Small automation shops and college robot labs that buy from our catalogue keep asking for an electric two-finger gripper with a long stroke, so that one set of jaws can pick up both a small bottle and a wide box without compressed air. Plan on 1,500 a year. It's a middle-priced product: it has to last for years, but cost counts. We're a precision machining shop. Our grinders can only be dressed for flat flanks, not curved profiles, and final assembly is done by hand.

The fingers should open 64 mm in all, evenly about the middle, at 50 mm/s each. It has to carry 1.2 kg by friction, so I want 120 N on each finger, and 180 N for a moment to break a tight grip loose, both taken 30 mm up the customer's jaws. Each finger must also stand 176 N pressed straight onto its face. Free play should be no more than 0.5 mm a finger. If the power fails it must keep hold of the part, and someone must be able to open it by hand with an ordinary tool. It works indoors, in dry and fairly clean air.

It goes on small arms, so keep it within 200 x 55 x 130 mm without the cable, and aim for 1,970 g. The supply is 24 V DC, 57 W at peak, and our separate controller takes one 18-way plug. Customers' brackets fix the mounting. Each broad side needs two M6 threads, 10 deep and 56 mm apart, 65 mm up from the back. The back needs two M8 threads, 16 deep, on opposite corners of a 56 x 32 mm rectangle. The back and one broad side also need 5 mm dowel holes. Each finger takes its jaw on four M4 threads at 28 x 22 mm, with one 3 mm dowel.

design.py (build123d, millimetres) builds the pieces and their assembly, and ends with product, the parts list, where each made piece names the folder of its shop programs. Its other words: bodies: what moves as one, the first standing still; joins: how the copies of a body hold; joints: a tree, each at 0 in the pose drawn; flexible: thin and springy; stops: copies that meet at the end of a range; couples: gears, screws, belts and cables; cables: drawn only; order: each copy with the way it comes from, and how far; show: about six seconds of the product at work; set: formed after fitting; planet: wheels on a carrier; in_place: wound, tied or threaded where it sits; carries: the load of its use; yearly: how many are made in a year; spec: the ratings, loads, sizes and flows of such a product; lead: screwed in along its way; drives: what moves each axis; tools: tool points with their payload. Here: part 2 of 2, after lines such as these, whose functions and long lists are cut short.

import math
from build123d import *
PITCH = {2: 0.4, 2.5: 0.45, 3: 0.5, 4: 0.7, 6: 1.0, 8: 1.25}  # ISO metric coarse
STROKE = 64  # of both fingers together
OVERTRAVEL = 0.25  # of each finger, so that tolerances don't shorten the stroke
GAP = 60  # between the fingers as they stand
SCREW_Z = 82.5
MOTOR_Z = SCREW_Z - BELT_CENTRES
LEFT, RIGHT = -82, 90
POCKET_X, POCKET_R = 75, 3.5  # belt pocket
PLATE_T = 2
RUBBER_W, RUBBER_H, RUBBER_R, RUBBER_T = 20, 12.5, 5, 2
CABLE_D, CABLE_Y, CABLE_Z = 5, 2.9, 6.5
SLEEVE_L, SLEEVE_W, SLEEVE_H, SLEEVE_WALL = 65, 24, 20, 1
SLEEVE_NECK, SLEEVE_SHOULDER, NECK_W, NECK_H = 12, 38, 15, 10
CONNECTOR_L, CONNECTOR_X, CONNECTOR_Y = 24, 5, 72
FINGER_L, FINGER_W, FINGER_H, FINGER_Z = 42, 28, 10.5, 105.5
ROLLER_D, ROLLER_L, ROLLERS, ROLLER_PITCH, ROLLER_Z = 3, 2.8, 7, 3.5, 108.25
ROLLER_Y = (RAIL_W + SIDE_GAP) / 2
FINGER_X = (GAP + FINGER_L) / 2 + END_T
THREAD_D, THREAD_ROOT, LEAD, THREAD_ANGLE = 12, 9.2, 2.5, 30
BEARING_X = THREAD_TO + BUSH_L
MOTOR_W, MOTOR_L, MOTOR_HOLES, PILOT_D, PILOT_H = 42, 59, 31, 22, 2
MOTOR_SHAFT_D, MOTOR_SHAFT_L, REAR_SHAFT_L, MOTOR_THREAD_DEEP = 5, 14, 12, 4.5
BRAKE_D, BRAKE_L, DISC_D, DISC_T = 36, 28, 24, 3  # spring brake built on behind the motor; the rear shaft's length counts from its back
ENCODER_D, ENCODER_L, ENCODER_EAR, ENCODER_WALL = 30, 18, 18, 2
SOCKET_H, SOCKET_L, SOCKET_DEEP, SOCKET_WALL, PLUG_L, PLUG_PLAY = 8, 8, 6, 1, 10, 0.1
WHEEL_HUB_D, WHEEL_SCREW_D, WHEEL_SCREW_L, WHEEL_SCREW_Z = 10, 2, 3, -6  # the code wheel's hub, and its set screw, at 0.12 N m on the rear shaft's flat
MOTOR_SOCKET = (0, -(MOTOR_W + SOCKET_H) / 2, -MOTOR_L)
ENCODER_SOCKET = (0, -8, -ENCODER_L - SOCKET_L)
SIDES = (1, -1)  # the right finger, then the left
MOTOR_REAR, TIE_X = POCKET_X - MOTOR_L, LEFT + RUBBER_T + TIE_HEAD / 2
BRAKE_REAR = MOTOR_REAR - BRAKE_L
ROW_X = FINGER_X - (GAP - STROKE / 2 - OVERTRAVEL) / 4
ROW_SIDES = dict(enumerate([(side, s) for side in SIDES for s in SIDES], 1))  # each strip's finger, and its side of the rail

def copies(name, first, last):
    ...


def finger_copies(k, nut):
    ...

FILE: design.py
def strip(k):
    return [*copies("Roller", ROLLERS * (k - 1) + 1, ROLLERS * k), f"Roller cage-{k}"]


def put(names, way, travel):
    return {"put": [names] if isinstance(names, str) else names, "from": way, "travel": travel}


def tapped(d, start, end):
    return {"male": False, "d": d, "pitch": PITCH[d], "from": start, "to": end}


def lead(side, start, inside, outside):
    """One of the two cables, from its plug through the duct and the bush to the connector."""
    y, face = side * CABLE_Y, LEFT - PLATE_T - RUBBER_T
    points = [(start, (-1, 0, 0)), *inside, ((LEFT + 8, y, CABLE_Z), (-1, 0, 0)), ((face, y, CABLE_Z), (-1, 0, 0)), *outside,
              ((CONNECTOR_X, CONNECTOR_Y - y, SLEEVE_H / 2), (1, 0, 0)), ((CONNECTOR_X + SLEEVE_SHOULDER, CONNECTOR_Y - y, SLEEVE_H / 2), (1, 0, 0))]
    return {"d": CABLE_D, "finish": "light grey plastic", "through": [["frame", list(point), list(way)] for point, way in points]}


UP, DOWN, BELT_END, CABLE_END, BEHIND = [0, 0, 1], [0, 0, -1], [1, 0, 0], [-1, 0, 0], [0, 1, 0]
MOTOR = "two-phase hybrid step motor NEMA 17, 42 x 59, unipolar, 1.6 A from a 24 V driver, 0.75 N m holding, double shaft 5, with spring brake 36 x 28 behind, 0.2 N m, 24 V 0.2 A"
ENCODER = "incremental optical encoder, A and B, 800 pulses a turn, 5 V 30 mA, set-screw hub for a 5 mm shaft, to 100 C"
STRIP = "crossed-roller cage strip, size 3: 7 retained rollers of 60 HRC at a pitch of 3.5, sorted in gauges of 0.001"
OPEN, CLOSED = (STROKE - GAP) / 2 + OVERTRAVEL, -GAP / 2
GRIP_POINT = 30  # above the fingers, on the user's jaws
PLUG_OUT = PLUG_L - SOCKET_DEEP
ROLLING = math.degrees(1 / ROLLER_D)  # a roller's turn for each millimetre of its finger

product = {
    "name": "Electric two-finger long-stroke gripper",
    "yearly": 1500,
    "pieces": {
        "Body": {"folder": "body", "material": "aluminium 6063-T6", "finish": "anodised aluminium"},
        "Side plate A": {"folder": "side_plate_a", "material": "aluminium 5052-H32", "finish": "anodised aluminium"},
        "Side plate B": {"folder": "side_plate_b", "material": "aluminium 5052-H32", "finish": "anodised aluminium"},
        "Rubber bush": {"folder": "rubber_bush", "material": "rubber NBR", "finish": "dark grey rubber"},
        "Rail": {"folder": "rail", "material": "stainless steel 420", "finish": "stainless steel"},
        "Finger": {"folder": "finger", "material": "stainless steel 420", "finish": "steel"},
        "End plate": {"folder": "end_plate", "material": "stainless steel 304", "finish": "stainless steel"},
        "Fixed plate": {"folder": "fixed_plate", "material": "stainless steel 304", "finish": "blackened steel"},
        # Against friction and galling, a hard-chromed thread runs in nuts whose electroless nickel carries PTFE.
        "Slide shaft": {"folder": "slide_shaft", "material": "stainless steel 420", "finish": "chrome"},
        "Slide nut R": {"folder": "slide_nut_r", "material": "stainless steel 420", "finish": "nickel"},
        "Slide nut L": {"folder": "slide_nut_l", "material": "stainless steel 420", "finish": "nickel"},
        "Slide bush": {"folder": "slide_bush", "material": "stainless steel 303", "finish": "stainless steel"},
        "Bearing stopper": {"folder": "bearing_stopper", "material": "aluminium 6061-T6", "finish": "aluminium"},
        "Pulley A": {"folder": "pulley_a", "material": "aluminium 6061-T6", "finish": "aluminium", "set": True},
        "Pulley B": {"folder": "pulley_b", "material": "aluminium 6061-T6", "finish": "aluminium"},
        "Flange": {"folder": "flange", "material": "aluminium 6061-T6", "finish": "aluminium"},
        "Motor plate": {"folder": "motor_plate", "material": "mild steel S235", "finish": "zinc steel"},
        "Motor stator": {"bought": MOTOR, "material": "steel", "finish": "blackened steel", "grams": 535,
                         "threads": [tapped(3, [s * MOTOR_HOLES / 2, t * MOTOR_HOLES / 2, 0], [s * MOTOR_HOLES / 2, t * MOTOR_HOLES / 2, -MOTOR_THREAD_DEEP]) for s in SIDES for t in SIDES]
                         + [tapped(2.5, [s * ENCODER_EAR, 0, -MOTOR_L - BRAKE_L], [s * ENCODER_EAR, 0, 6 - MOTOR_L - BRAKE_L]) for s in SIDES]},
        "Motor rotor": {"bought": MOTOR, "material": "steel", "finish": "steel", "grams": 115},
        "Encoder case": {"bought": ENCODER, "material": "PC", "finish": "black plastic", "grams": 14},
        "Encoder wheel": {"bought": ENCODER, "material": "aluminium 6061-T6", "finish": "aluminium", "grams": 1.9,
                          "threads": [tapped(WHEEL_SCREW_D, [0, WHEEL_HUB_D / 2, WHEEL_SCREW_Z], [0, MOTOR_SHAFT_D / 2, WHEEL_SCREW_Z])]},
        "Motor plug": {"bought": "keyed 8-way crimp plug with latch, 1.5 mm pitch, 2 A", "material": "PA6", "finish": "white plastic", "grams": 1},
        "Encoder plug": {"bought": "keyed 5-way crimp plug with latch, 1.5 mm pitch, 2 A", "material": "PA6", "finish": "white plastic", "grams": 1},
        "Connector": {"bought": "keyed 18-way cable connector, 2.5 mm pitch, 3 A", "material": "PBT-GF30", "finish": "black plastic", "grams": 9},
        "Connector sleeve": {"bought": "soft PVC connector cover 65 x 24 x 20", "material": "PVC", "finish": "grey plastic", "grams": 5},
        # The tie hangs on the two cables, and bears on the bush when they are pulled.
        "Cable tie": {"bought": "cable tie 2.5 x 100, 80 N", "material": "PA6", "finish": "white plastic", "grams": 0.2},
        "Belt": {"bought": "toothed belt HTD 156-3M-6, rubber with glass cord", "material": "rubber", "finish": "black rubber", "grams": 2.3},
        "Bearing inner ring": {"bought": "BEARING 629"},
        "Bearing outer ring": {"bought": "BEARING 629"},
        "Circlip": {"bought": "circlip DIN 471 9x1", "material": "spring steel", "finish": "blackened steel", "grams": 0.3, "flexible": True},
        "Roller cage": {"bought": STRIP, "material": "acetal (POM)", "finish": "black plastic", "grams": 0.07},
        "Roller": {"bought": STRIP, "material": "bearing steel 100Cr6", "finish": "steel", "grams": 0.155},
        "Lock nut": {"bought": "ISO4035 M8x0.75"},
        "Guide pin": {"bought": "ISO2338 4x8"},
        # Cap screws are of class 12.9. All screws and the lock nut go on with thread locker; the screw's threads, the pads and the raceways are greased.
        # The encoder's three screws take a dry nylon patch instead, since a liquid locker cracks its PC case.
        "Side screw": {"bought": "ISO7045 M3x8"},
        "Rail screw": {"bought": "ISO4762 M4x12", "finish": "blackened steel"},
        "Stop screw": {"bought": "ISO4762 M2.5x4", "finish": "zinc steel"},
        "End screw": {"bought": "ISO10642 M2x4"},
        "Fixed plate screw": {"bought": "ISO4762 M2.5x8", "finish": "blackened steel"},
        "Stopper screw": {"bought": "ISO7380 M3x10"},
        "Tension screw": {"bought": "ISO4762 M3x8"},
        "Motor screw": {"bought": "ISO4762 M3x6"},
        "Encoder screw": {"bought": "ISO7045 M2.5x6"},
        "Encoder set screw": {"bought": "ISO4026 M2x3"},
        "Set screw": {"bought": "ISO4026 M3x5"},
    },
    "bodies": {
        "frame": ["Body-1"],
        "right finger": finger_copies(1, "Slide nut R-1"),
        "left finger": finger_copies(2, "Slide nut L-1"),
        **{f"cage {k}": strip(k)[1:] for k in ROW_SIDES},
        **{f"roller {k}": strip(k)[:1] for k in ROW_SIDES},
        "screw": ["Slide shaft-1", "Pulley B-1", "Lock nut-1", "Circlip-1", *copies("Slide bush", 1, 2), *copies("Bearing inner ring", 1, 2), *copies("Set screw", 1, 2)],
        "rotor": ["Motor rotor-1", "Encoder wheel-1", "Encoder set screw-1", "Pulley A-1", *copies("Flange", 1, 2), *copies("Set screw", 3, 4)],
    },
    "joins": [
        *[[pin, "Body-1", "press"] for pin in copies("Guide pin", 1, 2)],
        *[[inner, "Slide shaft-1", "press"] for inner in copies("Bearing inner ring", 1, 2)],
        *[["Pulley A-1", flange, "stake"] for flange in copies("Flange", 1, 2)],
        ["Circlip-1", "Slide shaft-1", "snap"],
        ["Motor plug-1", "Motor stator-1", "snap"],
        ["Encoder plug-1", "Encoder case-1", "snap"],
        ["Connector-1", "Connector sleeve-1", "snap"],
    ],
    "joints": [
        {"name": "grip", "type": "slide", "on": "frame", "moves": "right finger", "at": [FINGER_X, 0, ROLLER_Z], "axis": [1, 0, 0], "range": [CLOSED, OPEN]},
        {"name": "left finger", "type": "slide", "on": "frame", "moves": "left finger", "at": [-FINGER_X, 0, ROLLER_Z], "axis": [-1, 0, 0], "range": [CLOSED, OPEN]},
        *[{"name": f"cage {k}", "type": "slide", "on": "frame", "moves": f"cage {k}", "at": [side * ROW_X, s * ROLLER_Y, ROLLER_Z], "axis": [side, 0, 0], "range": [CLOSED / 2, OPEN / 2]}
          for k, (side, s) in ROW_SIDES.items()],
        *[{"name": f"roller {k}", "type": "hinge", "on": f"cage {k}", "moves": f"roller {k}", "at": [side * ROW_X - s * (ROLLERS - 1) / 2 * ROLLER_PITCH, s * ROLLER_Y, ROLLER_Z], "axis": [0, side, -side * s]}
          for k, (side, s) in ROW_SIDES.items()],
        {"name": "screw", "type": "hinge", "on": "frame", "moves": "screw", "at": [BEARING_X, 0, SCREW_Z], "axis": [1, 0, 0]},
        {"name": "motor", "type": "hinge", "on": "frame", "moves": "rotor", "at": [POCKET_X, 0, MOTOR_Z], "axis": [1, 0, 0]},
    ],
    "stops": [
        {"joint": "grip", "at": OPEN, "between": ["End plate-2", "Stop screw-1"]},
        {"joint": "left finger", "at": OPEN, "between": ["End plate-4", "Stop screw-2"]},
        {"joint": "grip", "at": CLOSED, "between": ["End plate-1", "End plate-3"]},
    ],
    # The motor drives the belt, the belt the screw and the screw both nuts; the chain is written from the right finger back
    "couples": [
        {"follows": "screw", "drive": "grip", "ratio": -360 / LEAD, "between": ["Slide shaft-1", "Slide nut R-1"]},
        {"follows": "left finger", "drive": "screw", "ratio": -LEAD / 360, "between": ["Slide nut L-1", "Slide shaft-1"], "left": True},
        {"follows": "motor", "drive": "screw", "between": ["Pulley A-1", "Pulley B-1"], "belt": "Belt-1"},
        # The preload pinches the rollers between finger and rail, so that a strip rolls with its finger and can't fall or be shaken along.
        *[{"follows": f"roller {k}", "drive": joint, "ratio": ROLLING, "between": [strip(k)[0], finger], "friction": True, "planet": True}
          for joint, finger, rows in (("grip", "Finger-1", (1, 2)), ("left finger", "Finger-2", (3, 4))) for k in rows],
        *[{"follows": f"cage {k}", "drive": f"roller {k}", "ratio": 0.5 / ROLLING, "between": [strip(k)[0], "Rail-1"], "friction": True, "planet": True} for k in ROW_SIDES],
    ],
    # The coated, greased screw is 41 % efficient at a friction of 0.10, and 32 % once that has aged to 0.15.
    # Then 120 N on each finger asks 0.28 N m of the motor, and the 180 N of a release 0.42; stepping slowly, the motor gives 0.53.
    # The lead angle of 4.2 degrees holds the grip without power, and the motor's spring brake holds it if the thread should slip. The pair opens 4.375 mm a motor turn, and 100 mm/s at 1,370 rpm.
    "drives": [{"joint": "grip", "by": ["Motor stator-1", "Motor rotor-1"], "rated": 120, "peak": 180, "speed": 50}],
    "tools": [{"on": "Finger-1", "at": [FINGER_X, 0, FINGER_Z + FINGER_H], "payload_kg": 1.2}],
    # The controller is a unit of its own, on 24 V DC, 2.4 A at peak; it limits the motor's current, and its stop input cuts the drive.
    # Motor rail: 24 V, 1.6 A a phase, from the controller's unipolar driver through connector pins 1 to 6 and the first cable (A, /A, B, /B and two commons).
    # Brake rail: 24 V, 0.2 A, from the controller through pins 12 and 13 and the first cable; it opens the brake for each move, and shuts it as soon as a part is gripped.
    # Encoder rail: 5 V, 30 mA, from the controller through pins 7 to 11 and the second cable (supply, 0 V, shield, and A and B to the counter input). The other pins are spare.
    "cables": [
        lead(-1, (MOTOR_REAR - PLUG_OUT, 0, MOTOR_Z + MOTOR_SOCKET[1]), [((-25, -CABLE_Y, CABLE_Z), (-1, 0, 0))],
             [((-101, 13, 3.5), (0, 1, -0.1)), ((-97, 29, 2.6), (0.5, 0.85, 0)), ((-78, 55, 2.6), (0.7, 0.7, 0)), ((-30, CONNECTOR_Y + CABLE_Y, 5), (1, 0, 0.1))]),
        lead(1, (BRAKE_REAR + ENCODER_SOCKET[2] - PLUG_OUT, 0, MOTOR_Z + ENCODER_SOCKET[1]), [((-58, CABLE_Y, 18.4), (-0.3, 0, -0.95))],
             [((-101, 18, 8.3), (0, 1, 0)), ((-95, 32, 7.4), (0.6, 0.8, -0.1)), ((-75, 51, 4.5), (0.7, 0.7, 0)), ((-30, CONNECTOR_Y - CABLE_Y, 5), (1, 0, 0.1))]),
    ],
    "order": [
        {"put": ["Body-1"]},
        put(copies("Guide pin", 1, 2), UP, 15),
        {"group": "screw", "steps": [
            {"put": ["Slide shaft-1"]},
            {**put("Slide nut R-1", BELT_END, 55), "lead": LEAD, "at": [0, 0, SCREW_Z]},
            {**put("Slide nut L-1", CABLE_END, 47.5), "lead": -LEAD, "at": [0, 0, SCREW_Z]},
            put("Slide bush-1", BELT_END, 30),
            put(["Bearing inner ring-1", "Bearing outer ring-1"], BELT_END, 30),
            put("Lock nut-1", BELT_END, 20),
            put("Bearing stopper-1", BELT_END, 20),
            put("Pulley B-1", BELT_END, 20),
            put("Set screw-1", UP, 12),
            put("Set screw-2", BEHIND, 12)]},
        put("@screw", BELT_END, 180),
        put(copies("Stopper screw", 1, 3), BELT_END, 25),
        put("Slide bush-2", CABLE_END, 25),
        put(["Bearing inner ring-2", "Bearing outer ring-2"], CABLE_END, 25),
        put("Circlip-1", CABLE_END, 15),
        {"group": "guide", "steps": [
            {"put": ["Rail-1"]},
            # The roller strips are laid at the rail's ends, and roll to their places as the fingers are pushed on over them
            *[put(strip(k), [0, s, 0], 8) for k, (_, s) in ROW_SIDES.items()],
            put("Finger-1", BELT_END, 55),
            put("Finger-2", CABLE_END, 55),
            put(copies("End plate", 1, 4), UP, 15),
            put(copies("End screw", 1, 2), CABLE_END, 8),
            put(copies("End screw", 3, 4), BELT_END, 12),
            put(copies("End screw", 5, 6), BELT_END, 8),
            put(copies("End screw", 7, 8), CABLE_END, 12),
            put(copies("Stop screw", 1, 2), UP, 12),
            # A slotted gauge holds each finger's two pads in line, and central, while their screws are tightened.
            put(copies("Fixed plate", 1, 4), DOWN, 10),
            put(copies("Fixed plate screw", 1, 8), DOWN, 35)]},
        put("@guide", UP, 45),
        put(copies("Rail screw", 1, 4), UP, 25),
        {"group": "flanged pulley", "steps": [
            {"put": ["Pulley A-1"]},
            put("Flange-1", BELT_END, 8),
            put("Flange-2", CABLE_END, 8)]},
        {"group": "motor", "steps": [
            {"put": ["Motor stator-1", "Motor rotor-1"]},
            put(["Encoder case-1", "Encoder wheel-1"], CABLE_END, 20),
            put(copies("Encoder screw", 1, 2), CABLE_END, 30),
            put("Encoder set screw-1", UP, 22),
            put(["Motor plug-1", "Encoder plug-1"], CABLE_END, 15),
            put("Motor plate-1", BELT_END, 20),
            put(copies("Motor screw", 1, 4), BELT_END, 22),
            put("@flanged pulley", BELT_END, 15),
            put("Set screw-3", UP, 12),
            put("Set screw-4", BEHIND, 12)]},
        put("@motor", BELT_END, 140),
        # The belt is a closed loop: with the motor raised in its slots it goes over pulley A's flange, then sideways onto pulley B
        {"put": ["Belt-1"], "in_place": "wound"},
        put(copies("Tension screw", 1, 4), BELT_END, 25),
        put("Side plate B-1", BELT_END, 10),
        put(copies("Side screw", 7, 10), BELT_END, 12),
        # Bush, tie, sleeve, connector and plugs come on the cables as one lead, which goes through the body ahead of the motor
        {"group": "cable end", "steps": [
            {"put": ["Side plate A-1"]},
            put("Rubber bush-1", DOWN, 18),
            {"put": ["Cable tie-1"], "in_place": "tied"}]},
        put("@cable end", CABLE_END, 12),
        put(copies("Side screw", 1, 6), CABLE_END, 12),
        {"group": "connector", "steps": [
            {"put": ["Connector sleeve-1"]},
            put("Connector-1", BELT_END, 30)]},
        put("@connector", UP, 30),
    ],
    "show": [
        {"move": {"grip": OPEN}, "seconds": 0.4},
        {"move": {"grip": -18}, "seconds": 1},
        {"move": {"grip": CLOSED}, "seconds": 1.6, "steady": True},
        {"move": {"grip": OPEN}, "seconds": 1.2},
        {"move": {"grip": -20}, "seconds": 1},
        {"move": {"grip": 0}, "seconds": 0.8},
    ],
    "carries": [{"on": [copy], "newtons": 176} for copy in copies("Finger", 1, 2)],
    "spec": {
        "grams": 1970, "volts": 24, "watts": 57,
        "mates": [["Body-1", "M6"], ["Body-1", "M8"], ["Finger-1", "M4"], ["Motor plate-1", "NEMA 17"]],
        "loads": [{"on": f"Finger-{k}", "newtons": 180, "way": [side, 0, 0], "at": [side * FINGER_X, 0, FINGER_Z + FINGER_H + GRIP_POINT]} for k, side in enumerate(SIDES, 1)],
        "work": [{"drive": "grip", "by": "motor", "out": "left finger", "travel": STROKE / 2, "newtons": 120, "rated": 180}],
    },
}
